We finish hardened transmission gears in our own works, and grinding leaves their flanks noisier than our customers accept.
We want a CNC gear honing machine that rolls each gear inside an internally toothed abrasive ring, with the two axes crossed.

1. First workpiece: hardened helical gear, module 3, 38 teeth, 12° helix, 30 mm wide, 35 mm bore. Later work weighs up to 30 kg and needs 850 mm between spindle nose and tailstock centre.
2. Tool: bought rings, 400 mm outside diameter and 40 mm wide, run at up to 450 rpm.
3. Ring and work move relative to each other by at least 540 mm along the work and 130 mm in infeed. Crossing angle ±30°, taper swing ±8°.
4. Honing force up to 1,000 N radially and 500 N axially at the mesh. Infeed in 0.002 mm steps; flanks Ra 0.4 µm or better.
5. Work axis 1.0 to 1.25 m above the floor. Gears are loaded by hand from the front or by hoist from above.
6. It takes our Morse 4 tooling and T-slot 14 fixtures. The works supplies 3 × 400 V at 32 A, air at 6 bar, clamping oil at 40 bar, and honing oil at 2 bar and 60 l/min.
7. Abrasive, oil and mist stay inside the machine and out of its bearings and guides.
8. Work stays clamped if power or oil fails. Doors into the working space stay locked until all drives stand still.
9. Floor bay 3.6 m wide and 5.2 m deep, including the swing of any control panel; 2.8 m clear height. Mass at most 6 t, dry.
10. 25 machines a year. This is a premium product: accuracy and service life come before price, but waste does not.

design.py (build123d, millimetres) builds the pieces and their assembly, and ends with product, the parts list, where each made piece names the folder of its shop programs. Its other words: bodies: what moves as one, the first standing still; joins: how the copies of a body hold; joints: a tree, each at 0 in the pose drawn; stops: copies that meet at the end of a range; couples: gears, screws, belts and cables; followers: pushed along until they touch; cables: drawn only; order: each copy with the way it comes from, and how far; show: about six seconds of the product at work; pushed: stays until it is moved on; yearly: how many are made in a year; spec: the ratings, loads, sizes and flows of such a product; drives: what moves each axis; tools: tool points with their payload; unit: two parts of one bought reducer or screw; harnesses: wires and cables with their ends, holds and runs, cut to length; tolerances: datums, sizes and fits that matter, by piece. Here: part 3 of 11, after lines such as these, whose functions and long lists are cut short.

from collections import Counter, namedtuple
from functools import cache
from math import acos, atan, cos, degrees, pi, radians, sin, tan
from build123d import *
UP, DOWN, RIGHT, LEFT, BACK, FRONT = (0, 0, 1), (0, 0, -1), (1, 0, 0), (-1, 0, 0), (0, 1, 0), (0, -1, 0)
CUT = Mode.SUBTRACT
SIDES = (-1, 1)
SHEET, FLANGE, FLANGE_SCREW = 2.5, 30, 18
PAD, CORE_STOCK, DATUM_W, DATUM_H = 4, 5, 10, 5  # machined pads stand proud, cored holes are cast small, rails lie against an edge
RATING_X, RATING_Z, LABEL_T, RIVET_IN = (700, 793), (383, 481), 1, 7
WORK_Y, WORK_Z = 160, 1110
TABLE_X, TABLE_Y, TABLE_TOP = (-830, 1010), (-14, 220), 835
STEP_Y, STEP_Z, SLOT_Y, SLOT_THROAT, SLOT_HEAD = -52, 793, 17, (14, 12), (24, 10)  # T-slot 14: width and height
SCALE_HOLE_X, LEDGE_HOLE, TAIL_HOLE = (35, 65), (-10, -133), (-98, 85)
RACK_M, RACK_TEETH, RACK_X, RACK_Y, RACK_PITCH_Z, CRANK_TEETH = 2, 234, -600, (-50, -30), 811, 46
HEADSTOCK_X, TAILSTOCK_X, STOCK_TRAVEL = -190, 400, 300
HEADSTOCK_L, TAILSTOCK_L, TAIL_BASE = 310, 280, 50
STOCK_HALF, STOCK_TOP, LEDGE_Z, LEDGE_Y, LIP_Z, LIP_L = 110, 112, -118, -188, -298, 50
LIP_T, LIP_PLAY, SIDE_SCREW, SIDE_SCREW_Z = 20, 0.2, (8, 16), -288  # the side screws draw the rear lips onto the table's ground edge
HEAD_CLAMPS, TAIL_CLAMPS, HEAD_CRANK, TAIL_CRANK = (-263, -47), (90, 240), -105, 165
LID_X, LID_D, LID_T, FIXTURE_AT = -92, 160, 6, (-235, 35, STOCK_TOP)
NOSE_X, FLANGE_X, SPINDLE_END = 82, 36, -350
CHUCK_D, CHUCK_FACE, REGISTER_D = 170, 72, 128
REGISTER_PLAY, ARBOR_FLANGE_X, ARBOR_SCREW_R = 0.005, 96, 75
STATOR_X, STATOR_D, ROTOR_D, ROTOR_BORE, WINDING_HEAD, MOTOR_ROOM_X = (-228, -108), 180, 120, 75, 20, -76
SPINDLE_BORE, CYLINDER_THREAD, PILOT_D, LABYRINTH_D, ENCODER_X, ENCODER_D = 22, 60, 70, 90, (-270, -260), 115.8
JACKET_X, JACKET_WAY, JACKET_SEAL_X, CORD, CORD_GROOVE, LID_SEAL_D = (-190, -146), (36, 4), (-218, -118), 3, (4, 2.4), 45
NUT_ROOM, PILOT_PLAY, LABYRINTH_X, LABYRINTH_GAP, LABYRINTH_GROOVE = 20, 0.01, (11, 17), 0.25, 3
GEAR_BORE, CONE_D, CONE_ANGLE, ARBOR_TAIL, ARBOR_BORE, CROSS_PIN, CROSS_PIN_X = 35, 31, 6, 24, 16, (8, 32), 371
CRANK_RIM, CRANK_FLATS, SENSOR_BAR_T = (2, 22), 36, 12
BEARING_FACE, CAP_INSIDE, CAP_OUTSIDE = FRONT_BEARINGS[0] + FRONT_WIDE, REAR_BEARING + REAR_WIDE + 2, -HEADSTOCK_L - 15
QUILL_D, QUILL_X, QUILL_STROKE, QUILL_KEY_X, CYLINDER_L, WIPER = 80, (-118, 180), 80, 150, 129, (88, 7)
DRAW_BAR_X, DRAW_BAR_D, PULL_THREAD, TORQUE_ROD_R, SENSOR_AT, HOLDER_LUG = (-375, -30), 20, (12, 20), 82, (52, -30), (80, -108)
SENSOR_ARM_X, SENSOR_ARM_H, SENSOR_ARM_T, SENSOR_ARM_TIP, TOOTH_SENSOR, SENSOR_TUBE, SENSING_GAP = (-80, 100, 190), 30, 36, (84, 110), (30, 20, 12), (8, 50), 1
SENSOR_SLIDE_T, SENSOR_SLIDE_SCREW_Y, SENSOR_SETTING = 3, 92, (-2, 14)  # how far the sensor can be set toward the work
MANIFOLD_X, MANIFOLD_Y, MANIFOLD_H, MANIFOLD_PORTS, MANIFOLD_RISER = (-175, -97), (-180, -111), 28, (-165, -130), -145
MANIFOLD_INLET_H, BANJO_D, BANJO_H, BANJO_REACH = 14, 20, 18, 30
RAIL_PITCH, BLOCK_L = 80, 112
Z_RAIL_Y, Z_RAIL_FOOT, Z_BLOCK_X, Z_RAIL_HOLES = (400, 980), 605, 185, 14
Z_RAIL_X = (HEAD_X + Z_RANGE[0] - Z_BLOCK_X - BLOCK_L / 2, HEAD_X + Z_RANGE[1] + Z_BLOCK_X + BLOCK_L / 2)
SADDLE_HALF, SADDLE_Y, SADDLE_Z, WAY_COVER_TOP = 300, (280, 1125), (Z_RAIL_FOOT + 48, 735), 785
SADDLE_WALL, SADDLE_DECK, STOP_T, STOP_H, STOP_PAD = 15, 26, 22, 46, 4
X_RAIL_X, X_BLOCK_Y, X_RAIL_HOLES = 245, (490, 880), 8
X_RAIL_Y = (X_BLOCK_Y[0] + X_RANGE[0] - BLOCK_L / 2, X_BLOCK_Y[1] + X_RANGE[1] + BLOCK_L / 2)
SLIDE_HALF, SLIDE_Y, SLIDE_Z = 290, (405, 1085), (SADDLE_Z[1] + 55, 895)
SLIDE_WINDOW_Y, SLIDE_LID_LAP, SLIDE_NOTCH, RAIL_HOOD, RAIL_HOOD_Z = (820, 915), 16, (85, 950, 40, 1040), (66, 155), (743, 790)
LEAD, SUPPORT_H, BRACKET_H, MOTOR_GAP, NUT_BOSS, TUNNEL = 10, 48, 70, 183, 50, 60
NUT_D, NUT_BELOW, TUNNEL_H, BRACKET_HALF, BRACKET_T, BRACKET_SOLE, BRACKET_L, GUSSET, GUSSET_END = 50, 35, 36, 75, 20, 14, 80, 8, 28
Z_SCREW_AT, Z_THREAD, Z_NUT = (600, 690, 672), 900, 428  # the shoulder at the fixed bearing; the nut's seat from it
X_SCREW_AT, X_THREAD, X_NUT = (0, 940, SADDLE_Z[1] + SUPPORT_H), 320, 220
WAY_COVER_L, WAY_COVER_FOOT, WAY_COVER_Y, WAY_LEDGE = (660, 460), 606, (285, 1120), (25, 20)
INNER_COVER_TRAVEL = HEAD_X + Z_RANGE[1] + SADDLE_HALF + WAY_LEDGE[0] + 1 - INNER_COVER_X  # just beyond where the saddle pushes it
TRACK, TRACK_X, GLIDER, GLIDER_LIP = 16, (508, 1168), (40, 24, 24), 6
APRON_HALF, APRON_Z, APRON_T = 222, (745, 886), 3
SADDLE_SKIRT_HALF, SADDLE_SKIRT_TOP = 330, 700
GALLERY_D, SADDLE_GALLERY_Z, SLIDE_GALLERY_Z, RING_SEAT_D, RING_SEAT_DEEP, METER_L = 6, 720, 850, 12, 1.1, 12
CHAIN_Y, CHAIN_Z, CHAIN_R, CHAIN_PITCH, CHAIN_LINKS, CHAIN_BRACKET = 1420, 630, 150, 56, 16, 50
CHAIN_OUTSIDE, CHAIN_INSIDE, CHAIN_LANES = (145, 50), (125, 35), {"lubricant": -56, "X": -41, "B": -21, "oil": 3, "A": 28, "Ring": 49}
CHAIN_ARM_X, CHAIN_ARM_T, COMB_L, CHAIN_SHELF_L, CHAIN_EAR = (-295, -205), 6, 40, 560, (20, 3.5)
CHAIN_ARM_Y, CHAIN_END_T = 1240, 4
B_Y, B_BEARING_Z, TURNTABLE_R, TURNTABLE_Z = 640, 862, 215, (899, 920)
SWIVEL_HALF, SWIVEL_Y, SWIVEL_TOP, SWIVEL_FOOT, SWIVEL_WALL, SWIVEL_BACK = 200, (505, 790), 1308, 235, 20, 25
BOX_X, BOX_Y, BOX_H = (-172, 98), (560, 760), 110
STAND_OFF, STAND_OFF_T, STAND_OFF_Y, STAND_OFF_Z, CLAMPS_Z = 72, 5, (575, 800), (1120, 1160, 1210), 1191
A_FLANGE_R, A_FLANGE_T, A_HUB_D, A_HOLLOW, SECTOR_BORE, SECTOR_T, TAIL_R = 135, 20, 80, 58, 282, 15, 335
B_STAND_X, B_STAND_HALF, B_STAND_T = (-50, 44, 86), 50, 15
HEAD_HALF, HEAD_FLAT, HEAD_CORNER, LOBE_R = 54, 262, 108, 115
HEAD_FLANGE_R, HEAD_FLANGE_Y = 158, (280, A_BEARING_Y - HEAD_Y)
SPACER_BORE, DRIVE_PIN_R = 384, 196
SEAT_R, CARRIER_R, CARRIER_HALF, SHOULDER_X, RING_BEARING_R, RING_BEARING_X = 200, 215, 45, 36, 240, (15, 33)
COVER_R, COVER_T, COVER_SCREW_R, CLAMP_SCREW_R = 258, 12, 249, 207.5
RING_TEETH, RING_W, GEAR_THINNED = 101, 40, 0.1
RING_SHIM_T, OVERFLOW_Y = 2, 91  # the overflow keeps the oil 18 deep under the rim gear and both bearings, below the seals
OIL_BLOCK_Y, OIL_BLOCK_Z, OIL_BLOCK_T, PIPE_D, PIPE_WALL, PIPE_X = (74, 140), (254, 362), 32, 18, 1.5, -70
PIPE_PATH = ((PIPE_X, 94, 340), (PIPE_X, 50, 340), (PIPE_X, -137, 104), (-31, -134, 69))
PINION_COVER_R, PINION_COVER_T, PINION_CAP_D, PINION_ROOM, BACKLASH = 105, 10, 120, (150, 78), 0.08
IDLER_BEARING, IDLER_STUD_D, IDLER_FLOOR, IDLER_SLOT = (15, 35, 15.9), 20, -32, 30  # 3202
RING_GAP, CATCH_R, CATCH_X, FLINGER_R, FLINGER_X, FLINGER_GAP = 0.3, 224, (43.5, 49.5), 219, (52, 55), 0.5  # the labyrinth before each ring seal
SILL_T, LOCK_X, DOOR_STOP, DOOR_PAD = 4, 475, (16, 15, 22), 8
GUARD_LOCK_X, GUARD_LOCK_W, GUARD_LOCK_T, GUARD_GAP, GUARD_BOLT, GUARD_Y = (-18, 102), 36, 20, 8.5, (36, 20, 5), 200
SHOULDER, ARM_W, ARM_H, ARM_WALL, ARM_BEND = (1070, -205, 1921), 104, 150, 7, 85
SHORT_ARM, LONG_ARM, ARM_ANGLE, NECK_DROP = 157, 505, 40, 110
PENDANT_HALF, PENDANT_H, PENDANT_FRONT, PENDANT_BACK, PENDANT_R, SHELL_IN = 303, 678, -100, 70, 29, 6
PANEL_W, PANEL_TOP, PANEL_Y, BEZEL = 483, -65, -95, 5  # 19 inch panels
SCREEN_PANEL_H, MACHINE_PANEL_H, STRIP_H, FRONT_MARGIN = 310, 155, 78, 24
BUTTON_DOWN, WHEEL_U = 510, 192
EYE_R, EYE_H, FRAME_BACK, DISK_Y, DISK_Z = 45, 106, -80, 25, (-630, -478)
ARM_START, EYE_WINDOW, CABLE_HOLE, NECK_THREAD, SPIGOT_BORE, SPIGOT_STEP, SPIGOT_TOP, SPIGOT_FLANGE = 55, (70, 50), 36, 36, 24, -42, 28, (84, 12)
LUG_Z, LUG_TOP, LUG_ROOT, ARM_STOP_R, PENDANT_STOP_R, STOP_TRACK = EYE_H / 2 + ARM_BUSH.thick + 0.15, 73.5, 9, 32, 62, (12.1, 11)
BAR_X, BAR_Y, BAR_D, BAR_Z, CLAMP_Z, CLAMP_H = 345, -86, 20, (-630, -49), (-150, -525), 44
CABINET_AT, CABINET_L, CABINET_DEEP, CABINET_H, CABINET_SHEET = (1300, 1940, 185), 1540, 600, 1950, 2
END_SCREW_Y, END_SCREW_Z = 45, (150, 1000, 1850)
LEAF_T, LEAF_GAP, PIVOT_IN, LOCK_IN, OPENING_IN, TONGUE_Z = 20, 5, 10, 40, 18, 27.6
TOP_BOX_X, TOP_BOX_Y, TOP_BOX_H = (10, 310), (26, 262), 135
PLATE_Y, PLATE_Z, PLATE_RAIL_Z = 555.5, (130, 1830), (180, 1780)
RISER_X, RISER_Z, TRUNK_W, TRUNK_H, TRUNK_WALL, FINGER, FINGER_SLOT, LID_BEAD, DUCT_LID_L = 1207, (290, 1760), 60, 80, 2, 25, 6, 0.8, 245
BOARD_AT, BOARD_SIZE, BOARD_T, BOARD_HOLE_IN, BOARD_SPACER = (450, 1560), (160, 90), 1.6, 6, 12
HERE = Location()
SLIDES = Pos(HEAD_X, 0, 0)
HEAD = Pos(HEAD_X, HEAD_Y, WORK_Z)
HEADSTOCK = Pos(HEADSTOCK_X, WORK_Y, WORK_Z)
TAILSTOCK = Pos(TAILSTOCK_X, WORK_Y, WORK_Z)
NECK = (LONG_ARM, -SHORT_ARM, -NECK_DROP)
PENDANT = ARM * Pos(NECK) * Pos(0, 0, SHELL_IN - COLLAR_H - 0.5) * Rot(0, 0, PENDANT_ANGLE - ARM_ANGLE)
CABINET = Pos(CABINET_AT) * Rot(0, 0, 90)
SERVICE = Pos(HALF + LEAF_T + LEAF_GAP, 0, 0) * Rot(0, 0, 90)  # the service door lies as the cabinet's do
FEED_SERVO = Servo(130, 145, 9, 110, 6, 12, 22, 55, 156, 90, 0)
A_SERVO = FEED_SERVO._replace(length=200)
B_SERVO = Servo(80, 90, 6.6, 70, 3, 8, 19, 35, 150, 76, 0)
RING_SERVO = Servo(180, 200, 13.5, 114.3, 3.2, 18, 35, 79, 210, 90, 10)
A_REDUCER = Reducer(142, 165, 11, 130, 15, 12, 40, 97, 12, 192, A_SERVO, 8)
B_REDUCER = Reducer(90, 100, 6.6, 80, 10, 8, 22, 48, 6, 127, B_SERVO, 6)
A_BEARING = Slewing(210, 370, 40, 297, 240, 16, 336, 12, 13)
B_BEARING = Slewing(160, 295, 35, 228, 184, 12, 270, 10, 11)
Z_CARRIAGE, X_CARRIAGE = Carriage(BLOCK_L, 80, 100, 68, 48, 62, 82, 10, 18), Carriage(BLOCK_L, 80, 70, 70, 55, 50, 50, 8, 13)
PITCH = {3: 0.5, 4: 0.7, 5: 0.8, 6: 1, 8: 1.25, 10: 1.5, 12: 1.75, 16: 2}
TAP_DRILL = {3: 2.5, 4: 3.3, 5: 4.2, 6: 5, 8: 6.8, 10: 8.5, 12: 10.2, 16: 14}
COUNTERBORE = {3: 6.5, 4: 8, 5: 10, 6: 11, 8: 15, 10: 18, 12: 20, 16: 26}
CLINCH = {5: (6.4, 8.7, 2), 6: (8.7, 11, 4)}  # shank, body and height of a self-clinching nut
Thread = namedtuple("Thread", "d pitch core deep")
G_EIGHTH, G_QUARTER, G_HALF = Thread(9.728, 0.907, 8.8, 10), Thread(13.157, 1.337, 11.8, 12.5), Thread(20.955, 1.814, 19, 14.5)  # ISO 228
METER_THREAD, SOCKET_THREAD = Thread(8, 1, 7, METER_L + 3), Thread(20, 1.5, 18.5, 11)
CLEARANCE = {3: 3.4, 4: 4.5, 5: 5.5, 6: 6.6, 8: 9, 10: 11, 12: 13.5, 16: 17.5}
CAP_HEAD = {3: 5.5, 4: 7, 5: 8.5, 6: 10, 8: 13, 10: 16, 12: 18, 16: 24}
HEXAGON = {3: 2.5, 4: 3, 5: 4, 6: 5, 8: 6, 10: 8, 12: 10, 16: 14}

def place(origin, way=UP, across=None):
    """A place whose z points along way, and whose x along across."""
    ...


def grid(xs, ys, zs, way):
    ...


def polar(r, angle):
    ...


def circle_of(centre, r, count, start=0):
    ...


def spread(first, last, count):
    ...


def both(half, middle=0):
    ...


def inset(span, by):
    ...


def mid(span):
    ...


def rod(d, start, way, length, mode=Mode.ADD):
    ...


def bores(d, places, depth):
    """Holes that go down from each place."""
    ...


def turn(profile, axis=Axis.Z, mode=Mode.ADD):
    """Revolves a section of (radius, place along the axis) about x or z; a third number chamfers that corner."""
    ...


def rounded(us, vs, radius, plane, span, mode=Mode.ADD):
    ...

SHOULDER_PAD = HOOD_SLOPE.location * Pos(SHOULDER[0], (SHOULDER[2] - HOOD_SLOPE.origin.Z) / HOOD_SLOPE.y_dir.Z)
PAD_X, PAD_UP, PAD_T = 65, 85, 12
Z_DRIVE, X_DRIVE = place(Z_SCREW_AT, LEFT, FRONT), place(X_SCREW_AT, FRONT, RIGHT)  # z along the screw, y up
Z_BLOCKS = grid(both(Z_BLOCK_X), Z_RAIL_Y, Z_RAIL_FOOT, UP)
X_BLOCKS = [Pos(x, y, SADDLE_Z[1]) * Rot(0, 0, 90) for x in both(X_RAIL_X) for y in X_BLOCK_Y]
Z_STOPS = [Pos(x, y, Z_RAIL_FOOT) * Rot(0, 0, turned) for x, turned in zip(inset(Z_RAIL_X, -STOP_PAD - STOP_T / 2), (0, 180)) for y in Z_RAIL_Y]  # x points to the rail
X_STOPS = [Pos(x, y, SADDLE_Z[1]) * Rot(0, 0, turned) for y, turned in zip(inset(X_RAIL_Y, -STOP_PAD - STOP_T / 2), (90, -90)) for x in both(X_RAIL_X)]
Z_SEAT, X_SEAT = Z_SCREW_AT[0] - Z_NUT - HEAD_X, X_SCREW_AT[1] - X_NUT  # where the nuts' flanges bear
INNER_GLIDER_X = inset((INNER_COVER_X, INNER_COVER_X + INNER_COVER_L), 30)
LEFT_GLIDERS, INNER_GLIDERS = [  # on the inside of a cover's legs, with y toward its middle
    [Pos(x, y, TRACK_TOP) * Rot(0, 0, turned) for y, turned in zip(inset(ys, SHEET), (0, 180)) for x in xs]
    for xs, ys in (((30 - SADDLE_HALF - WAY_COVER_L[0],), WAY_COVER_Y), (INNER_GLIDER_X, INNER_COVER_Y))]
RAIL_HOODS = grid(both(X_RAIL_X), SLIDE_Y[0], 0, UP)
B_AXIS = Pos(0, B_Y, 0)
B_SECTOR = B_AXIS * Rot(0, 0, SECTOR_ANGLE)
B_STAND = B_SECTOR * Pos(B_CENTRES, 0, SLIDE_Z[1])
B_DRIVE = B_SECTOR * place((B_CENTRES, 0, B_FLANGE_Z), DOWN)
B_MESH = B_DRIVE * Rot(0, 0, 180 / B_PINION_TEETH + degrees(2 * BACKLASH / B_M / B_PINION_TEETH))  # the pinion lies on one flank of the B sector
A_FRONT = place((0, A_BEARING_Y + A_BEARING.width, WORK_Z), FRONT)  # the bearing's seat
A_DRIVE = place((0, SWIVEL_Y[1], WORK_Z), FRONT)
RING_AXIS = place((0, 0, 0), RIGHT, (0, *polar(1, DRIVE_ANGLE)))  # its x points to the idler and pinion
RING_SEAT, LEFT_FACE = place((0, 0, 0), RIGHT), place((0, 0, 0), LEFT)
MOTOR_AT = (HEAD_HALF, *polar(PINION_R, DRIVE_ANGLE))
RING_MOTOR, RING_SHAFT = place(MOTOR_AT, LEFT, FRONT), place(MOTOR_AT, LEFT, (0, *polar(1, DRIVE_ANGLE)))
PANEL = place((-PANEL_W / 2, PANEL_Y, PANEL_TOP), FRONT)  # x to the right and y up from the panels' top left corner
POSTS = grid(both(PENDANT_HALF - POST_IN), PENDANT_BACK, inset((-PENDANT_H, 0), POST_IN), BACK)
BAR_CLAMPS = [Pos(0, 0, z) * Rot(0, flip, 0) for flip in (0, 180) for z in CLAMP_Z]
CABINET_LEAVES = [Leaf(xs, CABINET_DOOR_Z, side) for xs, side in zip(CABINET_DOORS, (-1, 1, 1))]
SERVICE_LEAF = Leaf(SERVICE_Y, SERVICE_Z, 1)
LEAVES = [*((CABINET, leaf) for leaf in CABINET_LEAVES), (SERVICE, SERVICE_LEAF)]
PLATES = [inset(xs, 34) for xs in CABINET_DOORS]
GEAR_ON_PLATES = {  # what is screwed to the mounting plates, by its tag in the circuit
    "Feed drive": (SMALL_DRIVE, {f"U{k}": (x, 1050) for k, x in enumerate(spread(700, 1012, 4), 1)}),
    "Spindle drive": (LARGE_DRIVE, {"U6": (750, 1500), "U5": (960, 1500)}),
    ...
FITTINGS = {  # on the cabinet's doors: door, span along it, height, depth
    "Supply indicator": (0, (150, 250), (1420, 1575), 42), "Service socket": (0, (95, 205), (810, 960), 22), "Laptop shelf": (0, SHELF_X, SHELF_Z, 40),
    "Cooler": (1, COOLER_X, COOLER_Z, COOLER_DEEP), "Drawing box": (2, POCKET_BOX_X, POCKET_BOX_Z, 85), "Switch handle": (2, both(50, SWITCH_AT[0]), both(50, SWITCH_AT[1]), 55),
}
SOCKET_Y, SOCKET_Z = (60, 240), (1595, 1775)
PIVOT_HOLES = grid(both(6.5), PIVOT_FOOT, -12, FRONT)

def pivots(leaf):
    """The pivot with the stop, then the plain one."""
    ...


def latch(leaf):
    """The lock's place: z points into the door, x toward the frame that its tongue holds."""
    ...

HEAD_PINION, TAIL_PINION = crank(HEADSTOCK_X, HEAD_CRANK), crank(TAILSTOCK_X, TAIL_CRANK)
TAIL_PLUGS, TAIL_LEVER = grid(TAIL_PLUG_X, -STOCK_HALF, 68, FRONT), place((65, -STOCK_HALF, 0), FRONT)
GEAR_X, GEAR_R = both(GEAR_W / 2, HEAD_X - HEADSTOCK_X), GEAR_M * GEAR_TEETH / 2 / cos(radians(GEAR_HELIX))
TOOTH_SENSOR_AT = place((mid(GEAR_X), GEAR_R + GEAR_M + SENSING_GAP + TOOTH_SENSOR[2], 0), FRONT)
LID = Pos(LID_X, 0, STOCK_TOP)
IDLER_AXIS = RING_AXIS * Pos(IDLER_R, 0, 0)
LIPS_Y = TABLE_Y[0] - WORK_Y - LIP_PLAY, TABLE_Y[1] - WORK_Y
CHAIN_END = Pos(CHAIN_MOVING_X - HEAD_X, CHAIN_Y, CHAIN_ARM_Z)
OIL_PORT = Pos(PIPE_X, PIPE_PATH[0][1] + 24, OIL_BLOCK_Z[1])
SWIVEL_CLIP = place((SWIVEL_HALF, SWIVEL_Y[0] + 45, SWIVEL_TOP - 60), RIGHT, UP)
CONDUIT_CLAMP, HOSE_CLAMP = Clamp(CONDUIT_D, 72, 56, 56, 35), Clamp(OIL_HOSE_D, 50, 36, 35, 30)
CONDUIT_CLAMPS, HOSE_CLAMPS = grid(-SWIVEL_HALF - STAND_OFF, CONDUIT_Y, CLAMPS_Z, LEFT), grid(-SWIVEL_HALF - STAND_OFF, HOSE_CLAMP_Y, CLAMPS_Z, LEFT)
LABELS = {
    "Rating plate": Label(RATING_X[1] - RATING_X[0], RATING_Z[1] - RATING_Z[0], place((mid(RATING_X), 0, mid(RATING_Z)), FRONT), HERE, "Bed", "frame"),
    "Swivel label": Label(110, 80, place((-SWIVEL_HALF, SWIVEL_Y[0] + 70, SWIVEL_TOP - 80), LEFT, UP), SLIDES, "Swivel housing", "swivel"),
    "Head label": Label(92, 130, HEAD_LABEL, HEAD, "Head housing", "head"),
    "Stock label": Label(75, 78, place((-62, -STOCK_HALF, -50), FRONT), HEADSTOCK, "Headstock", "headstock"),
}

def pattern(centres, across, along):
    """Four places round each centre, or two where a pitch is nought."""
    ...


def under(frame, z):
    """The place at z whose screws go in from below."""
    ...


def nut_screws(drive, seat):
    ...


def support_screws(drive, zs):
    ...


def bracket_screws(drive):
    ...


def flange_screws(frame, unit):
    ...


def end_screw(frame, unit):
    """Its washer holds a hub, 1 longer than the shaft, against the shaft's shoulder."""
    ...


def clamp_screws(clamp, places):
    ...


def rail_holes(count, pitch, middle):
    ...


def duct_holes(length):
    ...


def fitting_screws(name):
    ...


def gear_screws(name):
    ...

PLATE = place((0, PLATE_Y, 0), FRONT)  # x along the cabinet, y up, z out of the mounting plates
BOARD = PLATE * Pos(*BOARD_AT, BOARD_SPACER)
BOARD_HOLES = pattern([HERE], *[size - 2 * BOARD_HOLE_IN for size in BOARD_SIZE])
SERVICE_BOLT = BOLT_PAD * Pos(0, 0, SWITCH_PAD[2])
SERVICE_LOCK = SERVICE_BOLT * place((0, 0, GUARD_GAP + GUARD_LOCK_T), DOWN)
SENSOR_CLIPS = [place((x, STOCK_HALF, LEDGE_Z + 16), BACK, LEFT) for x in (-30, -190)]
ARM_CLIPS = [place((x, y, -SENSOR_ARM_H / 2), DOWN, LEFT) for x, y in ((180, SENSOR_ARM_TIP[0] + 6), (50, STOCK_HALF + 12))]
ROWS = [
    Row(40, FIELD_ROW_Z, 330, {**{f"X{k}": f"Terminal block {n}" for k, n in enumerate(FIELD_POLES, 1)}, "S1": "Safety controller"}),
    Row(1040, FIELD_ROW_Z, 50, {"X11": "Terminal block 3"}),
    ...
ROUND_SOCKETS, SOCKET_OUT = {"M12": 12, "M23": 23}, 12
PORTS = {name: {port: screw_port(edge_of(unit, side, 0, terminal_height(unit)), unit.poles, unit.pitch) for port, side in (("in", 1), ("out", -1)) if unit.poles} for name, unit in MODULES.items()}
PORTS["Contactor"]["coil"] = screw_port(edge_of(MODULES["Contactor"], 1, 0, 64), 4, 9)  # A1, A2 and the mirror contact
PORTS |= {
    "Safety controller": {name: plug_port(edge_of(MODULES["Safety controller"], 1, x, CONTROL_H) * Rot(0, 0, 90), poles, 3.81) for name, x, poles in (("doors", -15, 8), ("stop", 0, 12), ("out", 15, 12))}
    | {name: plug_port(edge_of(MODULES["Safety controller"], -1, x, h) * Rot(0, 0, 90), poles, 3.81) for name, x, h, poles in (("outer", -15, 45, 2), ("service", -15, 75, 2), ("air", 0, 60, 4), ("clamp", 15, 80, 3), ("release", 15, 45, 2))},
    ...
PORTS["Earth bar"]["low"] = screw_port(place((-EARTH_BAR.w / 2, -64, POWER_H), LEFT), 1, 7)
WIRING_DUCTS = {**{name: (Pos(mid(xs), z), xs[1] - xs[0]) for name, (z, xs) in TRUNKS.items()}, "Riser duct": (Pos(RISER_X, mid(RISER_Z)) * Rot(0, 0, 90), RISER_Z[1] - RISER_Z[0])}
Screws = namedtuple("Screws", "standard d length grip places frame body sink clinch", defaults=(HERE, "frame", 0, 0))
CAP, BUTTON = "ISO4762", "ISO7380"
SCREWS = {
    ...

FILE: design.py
    "Rack screw": Screws(CAP, 6, 30, 22, grid(spread(-570, 840, 6), mid(RACK_Y), STEP_Z - 22, DOWN), sink=30),
    "Z rail screw": Screws(CAP, 8, 35, 17, grid(rail_holes(Z_RAIL_HOLES, RAIL_PITCH, mid(Z_RAIL_X)), Z_RAIL_Y, Z_RAIL_FOOT + 17, UP)),
    "Z stop screw": Screws(CAP, 10, 50, STOP_H - 12, [p * Pos(0, 0, STOP_H - 12) for p in Z_STOPS], sink=12),
    "Z support screw": Screws(CAP, 10, 90, 70, support_screws(Z_DRIVE, (-34, -12, Z_THREAD + 7.5))),
    "Z bracket screw": Screws(CAP, 10, 30, BRACKET_SOLE, bracket_screws(Z_DRIVE)),
    "Z motor screw": Screws(CAP, 8, 25, 12, flange_screws(Z_DRIVE * Pos(0, 0, -MOTOR_GAP), FEED_SERVO)),
    "Z block screw": Screws(CAP, 10, 50, 35, pattern([p * Pos(0, 0, 48 + 35) for p in Z_BLOCKS], 62, 82), SLIDES, "saddle", 55),
    "Way cover screw": Screws(BUTTON, 5, 12, SHEET, grid(both(SADDLE_HALF + WAY_LEDGE[0] / 2), spread(*inset(SADDLE_Y, 60), 3), WAY_COVER_TOP, UP), SLIDES, "saddle"),

    "Saddle skirt screw": Screws(BUTTON, 5, 12, SHEET, grid(spread(*both(SADDLE_HALF - 60), 3), SADDLE_Y[0] - SHEET, SADDLE_SKIRT_TOP - 18, FRONT), SLIDES, "saddle"),
    "Left glider screw": Screws(BUTTON, 5, 12, SHEET, [p * place((0, -SHEET, GLIDER[2] / 2), FRONT) for p in LEFT_GLIDERS], SLIDES, "saddle"),
    "Inner glider screw": Screws(BUTTON, 5, 12, SHEET, [p * place((0, -SHEET, GLIDER[2] / 2), FRONT) for p in INNER_GLIDERS], HERE, "way cover"),
    "Wiper screw": Screws(BUTTON, 4, 10, SHEET, grid(SADDLE_HALF + WAY_COVER_L[1], spread(*inset(SADDLE_Y, 60), 3), WAY_COVER_TOP - 13, RIGHT), SLIDES, "saddle"),
    "Chain end screw": Screws(CAP, 6, 16, CHAIN_ARM_T, [CHAIN_END * Pos(CHAIN_BRACKET / 2, y, CHAIN_ARM_T) for y in both((CHAIN_OUTSIDE[0] + CHAIN_EAR[0]) / 2)], SLIDES, "saddle"),
    "Z nut screw": Screws(CAP, 8, 25, 12, nut_screws(SLIDES.inverse() * Z_DRIVE, Z_NUT), SLIDES, "saddle"),
    "Chain arm screw": Screws(CAP, 8, 25, CHAIN_ARM_T, grid(inset(CHAIN_ARM_X, 18), CHAIN_ARM_Y + CHAIN_ARM_T, (675, 708), BACK), SLIDES, "saddle"),
    "X rail screw": Screws(CAP, 8, 35, 17, grid(both(X_RAIL_X), rail_holes(X_RAIL_HOLES, RAIL_PITCH, mid(X_RAIL_Y)), SADDLE_Z[1] + 17, UP), SLIDES, "saddle"),
    "X stop screw": Screws(CAP, 10, 50, STOP_H - 12, [p * Pos(0, 0, STOP_H - 12) for p in X_STOPS], SLIDES, "saddle", 12),
    "X support screw": Screws(CAP, 10, 90, 70, support_screws(X_DRIVE, (-34, -12)), SLIDES, "saddle"),
    "X bracket screw": Screws(CAP, 10, 30, BRACKET_SOLE, bracket_screws(X_DRIVE), SLIDES, "saddle"),
    "X motor screw": Screws(CAP, 8, 25, 12, flange_screws(X_DRIVE * Pos(0, 0, -MOTOR_GAP), FEED_SERVO), SLIDES, "saddle"),
    "X block screw": Screws(CAP, 8, 35, 25, pattern([p * Pos(0, 0, 55 + 25) for p in X_BLOCKS], 50, 50), SLIDES, "cross slide", 85),
    "X nut screw": Screws(CAP, 8, 25, 12, nut_screws(X_DRIVE, X_NUT), SLIDES, "cross slide"),
    "Apron screw": Screws(CAP, 5, 16, 2 * APRON_T, grid(spread(*both(APRON_HALF - 48), 6), SLIDE_Y[0] - 2 * APRON_T, APRON_Z[1] - 10, FRONT), SLIDES, "cross slide"),
    "Rail hood screw": Screws(BUTTON, 5, 12, SHEET, [hood * p for hood in RAIL_HOODS for p in grid(both(11), -SHEET, RAIL_HOOD_Z[1] + 25, FRONT)], SLIDES, "cross slide"),
    "Slide lid screw": Screws(BUTTON, 4, 10, SHEET, grid(both(TUNNEL + SLIDE_LID_LAP / 2), mid(SLIDE_WINDOW_Y), SLIDE_Z[1], UP), SLIDES, "cross slide"),
    "B bearing screw": Screws(CAP, 10, 50, 24, circle_of(B_AXIS * Pos(0, 0, B_BEARING_Z + 24), B_BEARING.outer_circle / 2, 12), SLIDES, "cross slide"),
    "B stand screw": Screws(CAP, 10, 90, 63, [B_STAND * Pos(mid(B_STAND_X[1:]), y, 63) for y in both(30)], SLIDES, "cross slide", 15),
    "B reducer screw": Screws(CAP, 6, 16, 8, flange_screws(B_DRIVE, B_REDUCER), SLIDES, "cross slide"),
    "B motor screw": Screws(CAP, 6, 16, 8, flange_screws(B_DRIVE * Pos(0, 0, -B_REDUCER.length), B_SERVO), SLIDES, "cross slide"),
    "B pinion screw": Screws(*end_screw(B_MESH, B_REDUCER), SLIDES, "b pinion"),
    "Turntable screw": Screws(CAP, 10, 30, 12, circle_of(B_AXIS * Pos(0, 0, TURNTABLE_Z[1] - 11), B_BEARING.inner_circle / 2, 12), SLIDES, "swivel", 12),
    "Sector screw": Screws(CAP, 10, 50, 2 * SECTOR_T, [B_SECTOR * Pos(*polar(308, a), TURNTABLE_Z[1] + 2 * SECTOR_T) for a in (-10, 0, 10)], SLIDES, "swivel"),
    "Swivel foot screw": Screws(CAP, 12, 50, 30, grid(both(SWIVEL_FOOT - 17), spread(605, 770, 3), TURNTABLE_Z[1] + 30, UP), SLIDES, "swivel"),
    "A bearing screw": Screws(CAP, 12, 50, 27, circle_of(A_FRONT * Pos(0, 0, 27), A_BEARING.outer_circle / 2, 12), SLIDES, "swivel"),
    "A reducer screw": Screws(CAP, 10, 30, 12, flange_screws(A_DRIVE, A_REDUCER), SLIDES, "swivel"),
    "A motor screw": Screws(CAP, 8, 25, 12, flange_screws(A_DRIVE * Pos(0, 0, -A_REDUCER.length), A_SERVO), SLIDES, "swivel"),
    "Box screw": Screws(CAP, 6, 16, 4, grid(inset(BOX_X, -10), inset(BOX_Y, 30), SWIVEL_TOP + 4, UP), SLIDES, "swivel"),
    "Stand-off screw": Screws(CAP, 8, 20, STAND_OFF_T, grid(-SWIVEL_HALF - STAND_OFF_T, inset(STAND_OFF_Y, 45), STAND_OFF_Z[0] + 14, LEFT), SLIDES, "swivel"),
    "Conduit clamp screw": Screws(CAP, 6, 40, CONDUIT_CLAMP.grip, clamp_screws(CONDUIT_CLAMP, CONDUIT_CLAMPS), SLIDES, "swivel", CONDUIT_CLAMP.high - CONDUIT_CLAMP.grip),
    "Hose clamp screw": Screws(CAP, 6, 40, HOSE_CLAMP.grip, clamp_screws(HOSE_CLAMP, HOSE_CLAMPS), SLIDES, "swivel", HOSE_CLAMP.high - HOSE_CLAMP.grip),
    "Swivel clip screw": Screws(BUTTON, 5, 12, 3, [SWIVEL_CLIP * Pos(0, 11, 3)], SLIDES, "swivel"),
    "A hub screw": Screws(*end_screw(A_DRIVE, A_REDUCER), SLIDES, "head"),
    "A shaft screw": Screws(CAP, 12, 50, A_FLANGE_T, circle_of(under(A_FRONT, -A_FLANGE_T), A_BEARING.inner_circle / 2, 8, 22.5), SLIDES, "head"),
    "Head screw": Screws(CAP, 12, 80, 54, [place((0, HEAD_FLANGE_Y[1] - 54, 0), FRONT) * Pos(*polar(A_BEARING.inner_circle / 2, a)) for a in (0, 45, 135, 180, 225, 315)], HEAD, "head", 60),
    "Head cover screw": Screws(CAP, 6, 100, 2 * HEAD_HALF - COVER_T - 2.5, circle_of(place((HEAD_HALF - 2.5, 0, 0), RIGHT), COVER_SCREW_R, 8, 22.5), HEAD, "head", 2.5),
    "Ring motor screw": Screws(CAP, 12, 50, 18, flange_screws(RING_MOTOR, RING_SERVO), HEAD, "head"),
    "Pinion cover screw": Screws(CAP, 6, 16, 5.5, circle_of(RING_MOTOR * Pos(0, 0, 2 * HEAD_HALF - 4.5), 92, 4, 45), HEAD, "head", 7),
    "Ring pinion screw": Screws(*end_screw(RING_SHAFT, RING_SERVO), HEAD, "ring motor"),
    "Oil block screw": Screws(CAP, 8, 35, 23, grid(-HEAD_HALF - 23, inset(OIL_BLOCK_Y, 14), OIL_BLOCK_Z[0] + 40, LEFT), HEAD, "head", 12),
    "Ring clamp screw": Screws(CAP, 5, 16, FLINGER_X[1] - 5 - CARRIER_HALF, circle_of(under(RING_AXIS, 5 - FLINGER_X[1]), CLAMP_SCREW_R, 8), HEAD, "ring", 5),
    "Flinger screw": Screws(CAP, 5, 16, FLINGER_X[1] - 5 - CARRIER_HALF, circle_of(RING_AXIS * Pos(0, 0, FLINGER_X[1] - 5), CLAMP_SCREW_R, 8), HEAD, "ring", 5),
    "Headstock clamp screw": Screws(CAP, 12, 150, 137, grid(HEAD_CLAMPS, SLOT_Y - WORK_Y, LEDGE_Z - 24, UP), HEADSTOCK, "headstock", 30),
    "Nose cap screw": Screws(CAP, 6, 30, 15, circle_of(place((15, 0, 0), RIGHT), 80, 6), HEADSTOCK, "headstock", 10),
    "Rear cap screw": Screws(CAP, 6, 30, 15, circle_of(place((-HEADSTOCK_L - 15, 0, 0), LEFT), 100, 4, 45), HEADSTOCK, "headstock"),
    "Scanning head screw": Screws(CAP, 4, 16, 9, grid(CAP_INSIDE + 9, ENCODER_D / 2 + 12, both(13.5), RIGHT), HEADSTOCK, "headstock", 7),
    "Lid screw": Screws(BUTTON, 5, 12, LID_T / 2, circle_of(LID * Pos(0, 0, LID_T / 2), 70, 4, 45), HEADSTOCK, "headstock", LID_T / 2),
    "Manifold screw": Screws(CAP, 6, 40, MANIFOLD_H, grid(-113, MANIFOLD_PORTS, LEDGE_Z + MANIFOLD_H, UP), HEADSTOCK, "headstock"),
    "Sensor bar screw": Screws(CAP, 8, 25, SENSOR_BAR_T, grid(SENSOR_BAR_T, (-100, -20), -150, RIGHT), HEADSTOCK, "headstock"),
    "Bar edge screw": Screws(CAP, 6, 16, 1, [place((SENSOR_BAR_T / 2, -115, -100), FRONT)], HEADSTOCK, "headstock"),
    "Sensor holder screw": Screws(CAP, 6, 16, 8, grid(20, (-100, -20), -243, RIGHT), HEADSTOCK, "headstock"),
    "Sensor arm screw": Screws(CAP, 10, 50, SENSOR_ARM_T, grid(inset((SENSOR_ARM_X[0], 0), 18), STOCK_HALF + SENSOR_ARM_T, 0, BACK), HEADSTOCK, "headstock"),
    "Sensor slide screw": Screws(BUTTON, 5, 12, SENSOR_SLIDE_T, grid(both(7, mid(GEAR_X)), SENSOR_SLIDE_SCREW_Y, SENSOR_ARM_H / 2 + SENSOR_SLIDE_T, UP), HEADSTOCK, "headstock"),
    "Tooth sensor screw": Screws(BUTTON, 4, 10, SENSOR_SLIDE_T, [under(TOOTH_SENSOR_AT * Pos(x, 0), -SENSOR_SLIDE_T) for x in both(7)], HEADSTOCK, "headstock"),
    "Arm clip screw": Screws(BUTTON, 5, 12, 3, [p * Pos(0, 11, 3) for p in ARM_CLIPS], HEADSTOCK, "headstock"),
    "Chuck flange screw": Screws(CAP, 8, 35, 23, circle_of(place((FLANGE_X + 23, 0, 0), RIGHT), 50, 6), HEADSTOCK, "spindle", 30),
    "Arbor screw": Screws(CAP, 8, 35, ARBOR_FLANGE_X - CHUCK_FACE, circle_of(place((ARBOR_FLANGE_X, 0, 0), RIGHT), ARBOR_SCREW_R, 6, 15), HEADSTOCK, "spindle"),
    "Tailstock clamp screw": Screws(CAP, 12, 150, 137, grid(TAIL_CLAMPS, SLOT_Y - WORK_Y, LEDGE_Z - 24, UP), TAILSTOCK, "tailstock", 30),
    "Cylinder screw": Screws(CAP, 6, 140, CYLINDER_L, pattern([place((TAILSTOCK_L + CYLINDER_L, 0, 0), RIGHT)], 56.5, 56.5), TAILSTOCK, "tailstock"),
    "Shoulder screw": Screws(CAP, 8, 25, PAD_T + SHEET, pattern([SHOULDER_PAD * Pos(0, 0, PAD_T)], 2 * PAD_X - 18, 2 * PAD_UP - 50)),
    "Collar screw": Screws(CAP, 6, 16, SHEET, circle_of(place((0, 0, -SHELL_IN - SHEET), DOWN), 53, 4, 45), PENDANT, "pendant"),
    "Front plate screw": Screws(BUTTON, 4, 10, 3, grid(both(PANEL_W / 2 + FRONT_MARGIN + 7), PANEL_Y + BEZEL + 3, spread(-70, -600, 3), BACK), PENDANT, "pendant"),
    "Screen panel screw": Screws(BUTTON, 4, 6, 3, [under(PANEL * Pos(u, -v), -BEZEL - 3) for u in (8, PANEL_W - 8) for v in (30, SCREEN_PANEL_H - 30)], PENDANT, "pendant"),
    "Machine panel screw": Screws(BUTTON, 4, 10, BEZEL, [PANEL * Pos(u, -v) for u in spread(8, PANEL_W - 8, 5) for v in inset((SCREEN_PANEL_H, SCREEN_PANEL_H + MACHINE_PANEL_H), 9)], PENDANT, "pendant"),
    "Wheel screw": Screws(BUTTON, 4, 10, 5, pattern([PANEL * Pos(WHEEL_U, -BUTTON_DOWN + 5)], 62, 58), PENDANT, "pendant"),
    "Pendant back screw": Screws(BUTTON, 5, 12, 4, [p * Pos(0, 0, 4) for p in POSTS], PENDANT, "pendant"),
    "Bar clamp screw": Screws(CAP, 6, 16, SHEET, [p * place((PENDANT_HALF - SHELL_IN - SHEET, -62, 0), LEFT) for p in BAR_CLAMPS], PENDANT, "pendant"),
    "Disk drive screw": Screws(BUTTON, 4, 10, 3, grid(SHELL_IN - PENDANT_HALF - 3, DISK_Y, inset(DISK_Z, 15), LEFT), PENDANT, "pendant"),
    "Cabinet pivot screw": Screws(CAP, 5, 16, 11, [c * p for leaf in CABINET_LEAVES for c in pivots(leaf) for p in PIVOT_HOLES], CABINET, clinch=CABINET_SHEET),
    "Service pivot screw": Screws(CAP, 5, 16, 11, [c * p for c in pivots(SERVICE_LEAF) for p in PIVOT_HOLES], SERVICE, clinch=SHEET),
    "Mounting plate screw": Screws(BUTTON, 6, 10, SHEET, [p for xs in PLATES for p in grid(inset(xs, 25), PLATE_Y, PLATE_RAIL_Z, FRONT)], CABINET),
    "Control gear screw": Screws(BUTTON, 5, 12, 4, [p for name in GEAR_ON_PLATES for p in gear_screws(name)], CABINET),
    "Hat rail screw": Screws(BUTTON, 5, 6, 1, [PLATE * Pos(x, row.z, 1) for row in ROWS for x in inset((row.x, row.x + row.rail), 12)], CABINET),
    "Duct screw": Screws(BUTTON, 5, 6, TRUNK_WALL, [PLATE * spot * Pos(x, 0, TRUNK_WALL) for spot, length in WIRING_DUCTS.values() for x in duct_holes(length)], CABINET),
    "Board screw": Screws(BUTTON, 4, 6, BOARD_T, [BOARD * p * Pos(0, 0, BOARD_T) for p in BOARD_HOLES], CABINET),
    "Service lock screw": Screws(BUTTON, 5, 12, SILL_T, [under(SERVICE_LOCK * Pos(x, 0), -SILL_T) for x in (18, 88)]),
    "Service bolt screw": Screws(BUTTON, 4, 10, GUARD_BOLT[2], [SERVICE_BOLT * Pos(x, 0, GUARD_BOLT[2]) for x in both(12)], HERE, "service door"),
    "Sensor clip screw": Screws(BUTTON, 5, 12, 3, [p * Pos(0, 11, 3) for p in SENSOR_CLIPS], HEADSTOCK, "headstock"),
    "Resistor screw": Screws(BUTTON, 6, 10, CABINET_SHEET, grid(inset(TOP_BOX_X, 30), inset(TOP_BOX_Y, 30), CABINET_H - CABINET_SHEET, DOWN), CABINET),
    "Socket panel screw": Screws(BUTTON, 5, 12, CABINET_SHEET, grid(CABINET_SHEET, inset(SOCKET_Y, 18), inset(SOCKET_Z, 18), RIGHT), CABINET),
    "End screw": Screws(BUTTON, 5, 6, 0.01, grid(0, END_SCREW_Y, END_SCREW_Z, LEFT), CABINET),  # they stop the holes for a further cabinet
    **{f"{name} screw": Screws(BUTTON, 5, 12, CABINET_SHEET, fitting_screws(name), CABINET, f"cabinet door {door + 1}") for name, (door, *_) in FITTINGS.items()},
    **{f"Tongue {k + 1} screw": Screws(BUTTON, 5, 12, 0.01, [latch(leaf) * Pos(0, 0, TONGUE_Z + 3)], frame, f"lock {k + 1}") for k, (frame, leaf) in enumerate(LEAVES)},
}


def slotted_holes(thread, places, depth, play=4):
    """Clearance holes drawn out along each place's x, for screws that lie far apart."""
    with BuildSketch(*[Plane(p) for p in places]) as slots:
        SlotCenterToCenter(play, CLEARANCE[thread])
    extrude(slots.sketch, -depth, mode=CUT)


def screw_holes(*names, frame=HERE, through=False):
    """Cuts each screw's counterbore, clearance and thread (2 pitches past its tip, drilled 2 more). frame: where the piece lies among their places."""
    for name in names:
        s = SCREWS[name]
        pitch, clear, head, core = PITCH[s.d], CLEARANCE[s.d] / 2, COUNTERBORE[s.d] / 2, TAP_DRILL[s.d] / 2
        end, thread = -s.length - 2 * pitch, CLINCH[s.d][0] / 2 if s.clinch else s.d / 2
        tip = [(thread, end - 4 * pitch), (0, end - 4 * pitch)] if through or s.clinch else [(thread, end), (core, end), (core, end - 2 * pitch), (0, end - 2 * pitch)]
        with BuildPart() as tool:
            turn([(0, s.sink), *([(head, s.sink), (head, 0)] if s.sink else []), (clear, 0), (clear, -s.grip), (thread, -s.grip), *tip])
        add([tool.part.solid().moved(frame.inverse() * p) for p in s.places], mode=CUT)


def threads(d, places, depth, pitch=None, male=False):
    """Threads that go down from each place."""
    return [{"male": male, "d": d, "pitch": pitch or PITCH[d], "from": tuple(p.position), "to": tuple((p * Pos(0, 0, -depth)).position)} for p in places]


def tapped(name, frame=HERE, first=None):
    """The tapped holes that a bought unit has for these screws, or for the first of them."""
    s = SCREWS[name]
    return threads(s.d, [frame.inverse() * p * Pos(0, 0, -s.grip) for p in s.places[:first]], s.length - s.grip + 2 * PITCH[s.d])


@cache
def make_screw(standard, d, length):
    """ISO 4762 cap screw or ISO 7380 button head screw."""
    head, high = (CAP_HEAD[d] / 2, d) if standard == CAP else ({3: 5.7, 4: 7.6, 5: 9.5, 6: 10.5}[d] / 2, 0.55 * d)
    crown = [(head, 0.9 * high), (head - 0.1 * high, high)] if standard == CAP else [(head, 0.15 * high), (0.85 * head, 0.55 * high), (0.45 * head, high)]
    with BuildPart() as screw:
        turn([(0, -length), (d / 2 - 0.45, -length), (d / 2, 0.45 - length), (d / 2, 0), (head, 0), *crown, (0, high)])
        with BuildSketch(Plane.XY.offset(high)):
            RegularPolygon(HEXAGON[d] / 2 * (1 if standard == CAP else 0.75), 6, major_radius=False)
        extrude(amount=-0.55 * high, mode=CUT)
    return screw.part


@cache
def make_clinch_nut(d):
    shank, body, high = CLINCH[d]
    with BuildPart() as nut:
        turn([(d / 2, -0.9), (shank / 2, -0.9), (shank / 2, 0), (body / 2, 0), (body / 2, high), (d / 2, high)])
    return nut.part


# ---------------------------------------------------------------- dowels, ports, oil ways and lifting threads
# A place is the hole's mouth, or a dowel's top, with z away from the work.

Holes = namedtuple("Holes", "d depth places thread reamed", defaults=(None, False))
Dowels = namedtuple("Dowels", "d length places frame body host")


def lifting(d, places):
    """Threads for eye bolts to DIN 580."""
    return Holes(TAP_DRILL[d], 1.75 * d + 3 * PITCH[d], places, Thread(d, PITCH[d], TAP_DRILL[d], 1.75 * d))


def rivet_places(name):
    plate = LABELS[name]
    return pattern([plate.place], plate.w - 2 * RIVET_IN, plate.h - 2 * RIVET_IN)


def bracket_dowels(drive):
    return [drive * p for p in grid(both(28), BRACKET_SOLE - BRACKET_H, BRACKET_L - MOTOR_GAP - 29, BACK)]


def stop_pins(z):
    """The stocks' front lips meet these at the ends of their travel."""
    ends = (HEADSTOCK_X - HEADSTOCK_L - STOCK_TRAVEL - 5, HEADSTOCK_X + 5, TAILSTOCK_X + TAIL_BASE - 5, TAILSTOCK_X + TAILSTOCK_L + STOCK_TRAVEL + 5)
    return grid(ends, TABLE_Y[0] - 9, z, UP)


DOWELS = {
    "Z bracket dowel": Dowels(8, 30, bracket_dowels(Z_DRIVE), HERE, "frame", "Bed"),
    "X bracket dowel": Dowels(8, 30, bracket_dowels(X_DRIVE), SLIDES, "saddle", "Saddle"),
    "B stand dowel": Dowels(8, 30, [B_STAND * Pos(x, 0, 15) for x in inset(B_STAND_X[1:], 10)], SLIDES, "cross slide", "Cross slide"),
    "Sector dowel": Dowels(8, 30, [B_SECTOR * Pos(*polar(308, a), TURNTABLE_Z[1] + 15) for a in both(5)], SLIDES, "swivel", "Turntable"),
    "Swivel dowel": Dowels(10, 45, grid(both(SWIVEL_FOOT - 17), B_Y + 6, TURNTABLE_Z[1] + 28, UP), SLIDES, "swivel", "Turntable"),
}
Z_FEEDS, X_FEEDS = [under(p, Z_CARRIAGE.height) for p in Z_BLOCKS], [under(p, X_CARRIAGE.height) for p in X_BLOCKS]  # the oil's ways into the carriages
Z_NUT_FEED = place((Z_SEAT - NUT_BOSS / 2, Z_SCREW_AT[1], Z_SCREW_AT[2] + NUT_D / 2), DOWN)
X_NUT_FEED = place((0, X_SEAT - NUT_BOSS / 2, X_SCREW_AT[2] + NUT_D / 2), DOWN)
HOLES = {
    **{name: Holes(pins.d, pins.length + 7, [p * Pos(0, 0, 4) for p in pins.places], reamed=True) for name, pins in DOWELS.items()},
    **{f"{name} rivet": Holes(2.5, 7, rivet_places(name)) for name in LABELS},
    "Stock stop": Holes(10, 16, stop_pins(STEP_Z), reamed=True),
    "Cover stop": Holes(8, TRACK, grid(inset(INNER_GLIDER_X, GLIDER[0] / 2 + 4)[0] + INNER_COVER_TRAVEL - mid(TRACK_X), 0, TRACK / 2, UP) + grid(inset(INNER_GLIDER_X, GLIDER[0] / 2 + 4)[1] - mid(TRACK_X), 0, TRACK / 2, UP), reamed=True),
    "Table eye": lifting(16, [place((x, mid(TABLE_Y), TABLE_TOP - 45), (side, 0, 0)) for x, side in zip(TABLE_X, SIDES)]),
    "Saddle eye": lifting(12, grid(both(120), Z_RAIL_Y, SADDLE_Z[1] - PAD, UP)),
    "Slide eye": lifting(12, [p for side in SIDES for p in grid(side * SLIDE_HALF, (600, 880), SLIDE_GALLERY_Z, (side, 0, 0))]),
    "Swivel eye": lifting(16, [Pos(0, B_Y, SWIVEL_TOP)]),
    "Head eye": lifting(12, [Pos(0, 120, MOTOR_AT[2] + LOBE_R)]),
    "Headstock eye": lifting(12, grid(-200, both(85), STOCK_TOP, UP)),
    "Tailstock eye": lifting(12, [Pos(200, 0, STOCK_TOP)]),
    "Saddle gallery": Holes(GALLERY_D, SADDLE_Y[1] - Z_RAIL_Y[0] + 5, grid(both(Z_BLOCK_X), SADDLE_Y[1], SADDLE_GALLERY_Z, BACK), G_EIGHTH),
    "Saddle cross way": Holes(GALLERY_D, SADDLE_HALF + Z_BLOCK_X + 5, grid(SADDLE_HALF, Z_SCREW_AT[1], SADDLE_GALLERY_Z, RIGHT), G_EIGHTH),
    "Slide gallery": Holes(GALLERY_D, SLIDE_Y[1] - X_BLOCK_Y[0] + 5, grid(both(X_RAIL_X), SLIDE_Y[1], SLIDE_GALLERY_Z, BACK), G_EIGHTH),
    "Slide cross way": Holes(GALLERY_D, SLIDE_HALF + X_RAIL_X + 5, grid(SLIDE_HALF, X_SEAT - NUT_BOSS / 2, SLIDE_GALLERY_Z, RIGHT), G_EIGHTH),
    "Z feed": Holes(GALLERY_D, SADDLE_GALLERY_Z - SADDLE_Z[0], Z_FEEDS, METER_THREAD),

    "X feed": Holes(GALLERY_D, SLIDE_GALLERY_Z - SLIDE_Z[0], X_FEEDS, METER_THREAD),
    "Z ring seat": Holes(RING_SEAT_D, RING_SEAT_DEEP, Z_FEEDS),
    "X ring seat": Holes(RING_SEAT_D, RING_SEAT_DEEP, X_FEEDS),
    "Z nut feed": Holes(GALLERY_D, SADDLE_GALLERY_Z - Z_NUT_FEED.position.Z, [Z_NUT_FEED], METER_THREAD),
    "X nut feed": Holes(GALLERY_D, SLIDE_GALLERY_Z - X_NUT_FEED.position.Z, [X_NUT_FEED], METER_THREAD),
    "Z nut access": Holes(10, NUT_BELOW, [Z_NUT_FEED * Pos(0, 0, NUT_BELOW + NUT_D / 2)]),
    "X nut access": Holes(10, NUT_BELOW, [X_NUT_FEED * Pos(0, 0, NUT_BELOW + NUT_D / 2)]),
    "Idler stud": Holes(IDLER_STUD_D, HEAD_HALF - IDLER_FLOOR, [IDLER_AXIS * Pos(0, 0, HEAD_HALF)], reamed=True),
    "Oil inlet": Holes(16, OIL_BLOCK_Z[1] - PIPE_PATH[0][2] + 9, [OIL_PORT], G_HALF),
    "Oil pipe seat": Holes(PIPE_D + 0.1, PIPE_PATH[0][1] - OIL_BLOCK_Y[0], [place((PIPE_X, OIL_BLOCK_Y[0], PIPE_PATH[0][2]), FRONT)]),
    "Oil way": Holes(PIPE_D - 2 * PIPE_WALL, OIL_PORT.position.Y - OIL_BLOCK_Y[0], [place((PIPE_X, OIL_BLOCK_Y[0], PIPE_PATH[0][2]), FRONT)]),
    "Manifold inlet": Holes(6, MANIFOLD_RISER - MANIFOLD_X[0], grid(MANIFOLD_X[0], MANIFOLD_PORTS, LEDGE_Z + MANIFOLD_INLET_H, LEFT), G_QUARTER),
    "Manifold riser": Holes(8, MANIFOLD_H - MANIFOLD_INLET_H + 5, grid(MANIFOLD_RISER, MANIFOLD_PORTS, LEDGE_Z + MANIFOLD_H, UP), G_QUARTER),
    "Spindle socket": Holes(SOCKET_THREAD.core, 45, grid(CAP_INSIDE + 13, STOCK_HALF, both(45), BACK), SOCKET_THREAD),
    "Lead way": Holes(25, STOCK_TOP - STATOR_D / 2 + 10, [LID]),
    "Torque rod": Holes(10, 20, [place((-HEADSTOCK_L - 15, 0, -TORQUE_ROD_R), LEFT)], reamed=True),
    "Balancing hole": Holes(10, 8, [Rot(a, 0, 0) * Pos(NOSE_X - 24, 0, CHUCK_D / 2) for a in (75, 195, 315)]),
    "Head crank": lifting(12, [HEAD_PINION]),
    "Tail crank": lifting(12, [TAIL_PINION]),
    "Quill key": Holes(10, STOCK_TOP, [Pos(QUILL_KEY_X, 0, STOCK_TOP)], reamed=True),
    "Quill clamp": Holes(TAP_DRILL[10], STOCK_HALF, [TAIL_LEVER], Thread(10, PITCH[10], TAP_DRILL[10], STOCK_HALF - QUILL_D / 2 + 5)),
    "Quill nipple": Holes(GALLERY_D, STOCK_HALF - QUILL_D / 2 + 5, [place((40, STOCK_HALF, 0), BACK)], G_EIGHTH),
    "Quill vent": Holes(GALLERY_D, STOCK_HALF - QUILL_D / 2 + 5, [place((QUILL_X[1] + QUILL_STROKE - 2, STOCK_HALF, 0), BACK)], G_EIGHTH),
    "Gear feed": Holes(GALLERY_D, LOBE_R - PINION_ROOM[0] / 2 + 5, grid((0, -28), MOTOR_AT[1] - 10, MOTOR_AT[2] + LOBE_R, UP), G_EIGHTH),  # the oil line, and the breather
    "Gear drain": Holes(GALLERY_D, 45, grid(0, (0, OVERFLOW_Y), -HEAD_FLAT, DOWN), G_EIGHTH),  # the plug, and the overflow
    "Catch drain": Holes(5, HEAD_FLAT - CATCH_R + 2, grid(both(mid(CATCH_X)), 0, -HEAD_FLAT, DOWN)),
    "Jacket port": Holes(8, STOCK_HALF - STATOR_D / 2 + 3, grid(JACKET_X, STOCK_HALF, 0, BACK), G_QUARTER),
    "Motor drain": Holes(GALLERY_D, 50, grid((MOTOR_ROOM_X - 8, CAP_INSIDE + 10), 0, LEDGE_Z - 10, DOWN)),
    "Labyrinth drain": Holes(GALLERY_D, 52, [place((mid(LABYRINTH_X) + LABYRINTH_GROOVE / 2, 0, -95), DOWN)]),
    **{f"{name} side screw": Holes(TAP_DRILL[8], LIPS_Y[0] - LEDGE_Y, grid(inset(base, LIP_L / 2), LEDGE_Y, SIDE_SCREW_Z, FRONT), Thread(8, PITCH[8], TAP_DRILL[8], LIPS_Y[0] - LEDGE_Y + 3))
       for name, base in (("Head", (-HEADSTOCK_L, 0)), ("Tail", (TAIL_BASE, TAILSTOCK_L)))},
    "Cross pin": Holes(CROSS_PIN[0], GEAR_BORE, [Pos(CROSS_PIN_X, 0, GEAR_BORE / 2)], reamed=True),
    "Thrust ring eye": Holes(CROSS_PIN[0] + 0.2, GEAR_BORE, [Pos(CROSS_PIN_X, 0, GEAR_BORE / 2)]),
    "Jacking thread": Holes(TAP_DRILL[8], ARBOR_FLANGE_X - CHUCK_FACE, circle_of(place((ARBOR_FLANGE_X, 0, 0), RIGHT), ARBOR_SCREW_R, 2, 45), Thread(8, PITCH[8], TAP_DRILL[8], ARBOR_FLANGE_X - CHUCK_FACE)),
    "Ledge hole": Holes(8, 8, [place((LEDGE_HOLE[0], LEDGE_Y, LEDGE_HOLE[1]), FRONT)]),
    "Tail hole": Holes(10, 8, [place((0, *TAIL_HOLE), LEFT)]),
    "Drive pin": Holes(4, 10, [RING_AXIS.inverse() * RING_SEAT * Pos(DRIVE_PIN_R, 0, -RING_W / 2)], reamed=True),
    "Arm stop": Holes(12, LUG_TOP - LUG_Z + 1, [place((*polar(ARM_STOP_R, ARM_ANGLE - 90), -LUG_TOP), DOWN)], reamed=True),
    "Arm fixture": Holes(6.6, ARM_WALL + 1, [place((x, -SHORT_ARM, side * ARM_H / 2), (0, 0, side)) for x in (120, 250, 380) for side in SIDES]),  # under the boot
    "Pendant stop": Holes(12, 14, [Pos(NECK) * place((PENDANT_STOP_R, 0, 0), DOWN)], reamed=True),
    "Spanner hole": Holes(6, 8, grid(both(32), 0, SPIGOT_STEP - SPIGOT_FLANGE[1], DOWN)),
    "Bar set screw": Holes(TAP_DRILL[5], 15, [place((BAR_X, BAR_Y + 15, 0), BACK)], Thread(5, PITCH[5], TAP_DRILL[5], 8)),
    "Board spacer": Holes(TAP_DRILL[4], SHEET, [BOARD * p * Pos(0, 0, -BOARD_SPACER) for p in BOARD_HOLES], Thread(4, PITCH[4], TAP_DRILL[4], SHEET)),
}


def sockets(piece):
    """A bought unit's round sockets, the mouths of its terminals and the recesses for its plugs."""
    for port in PORTS.get(piece, {}).values():
        kind, mouth = port.by.split()[0], Plane(port.place)
        if kind in ROUND_SOCKETS:
            rod(ROUND_SOCKETS[kind], mouth.origin, -mouth.z_dir, SOCKET_OUT)
        elif kind == "ferrule":
            bores(min(0.6 * port.pitch, 6), [port.place * Pos(x, 0) for x in poles_of(port.poles, port.pitch)], 10)
        elif kind != "lead":
            rounded(both(max(port.poles * port.pitch, 12) / 2), both(4), 0, mouth, (-1.5, 0), CUT)


def poles_of(count, pitch):
    return [pitch * (k - (count - 1) / 2) for k in range(count)]


def drill(*names, frame=HERE):
    """Cuts the holes of these names; a thread at the mouth is drilled 2 pitches deeper."""
    for name in names:
        h = HOLES[name]
        places = [frame.inverse() * p for p in h.places]
        bores(h.d, places, h.depth)
        if h.thread:
            bores(h.thread.core, places, h.thread.deep + 2 * h.thread.pitch)
            bores(h.thread.d, places, h.thread.deep)


def ports(*names):
    """The threads at the mouths of these holes."""
    return [thread for h in map(HOLES.get, names) for thread in port_threads(h.thread, h.places)]


def port_threads(thread, places):
    return threads(thread.d, places, thread.deep, thread.pitch)


@cache
def make_rivet():
    """Round head grooved pin ISO 8746, 2.5 x 6."""
    with BuildPart() as rivet:
        turn([(0, -6), (1.29, -6, 0.3), (1.29, 0), (2.3, 0), (1.9, 1), (1, 1.6), (0, 1.7)])
    return rivet.part
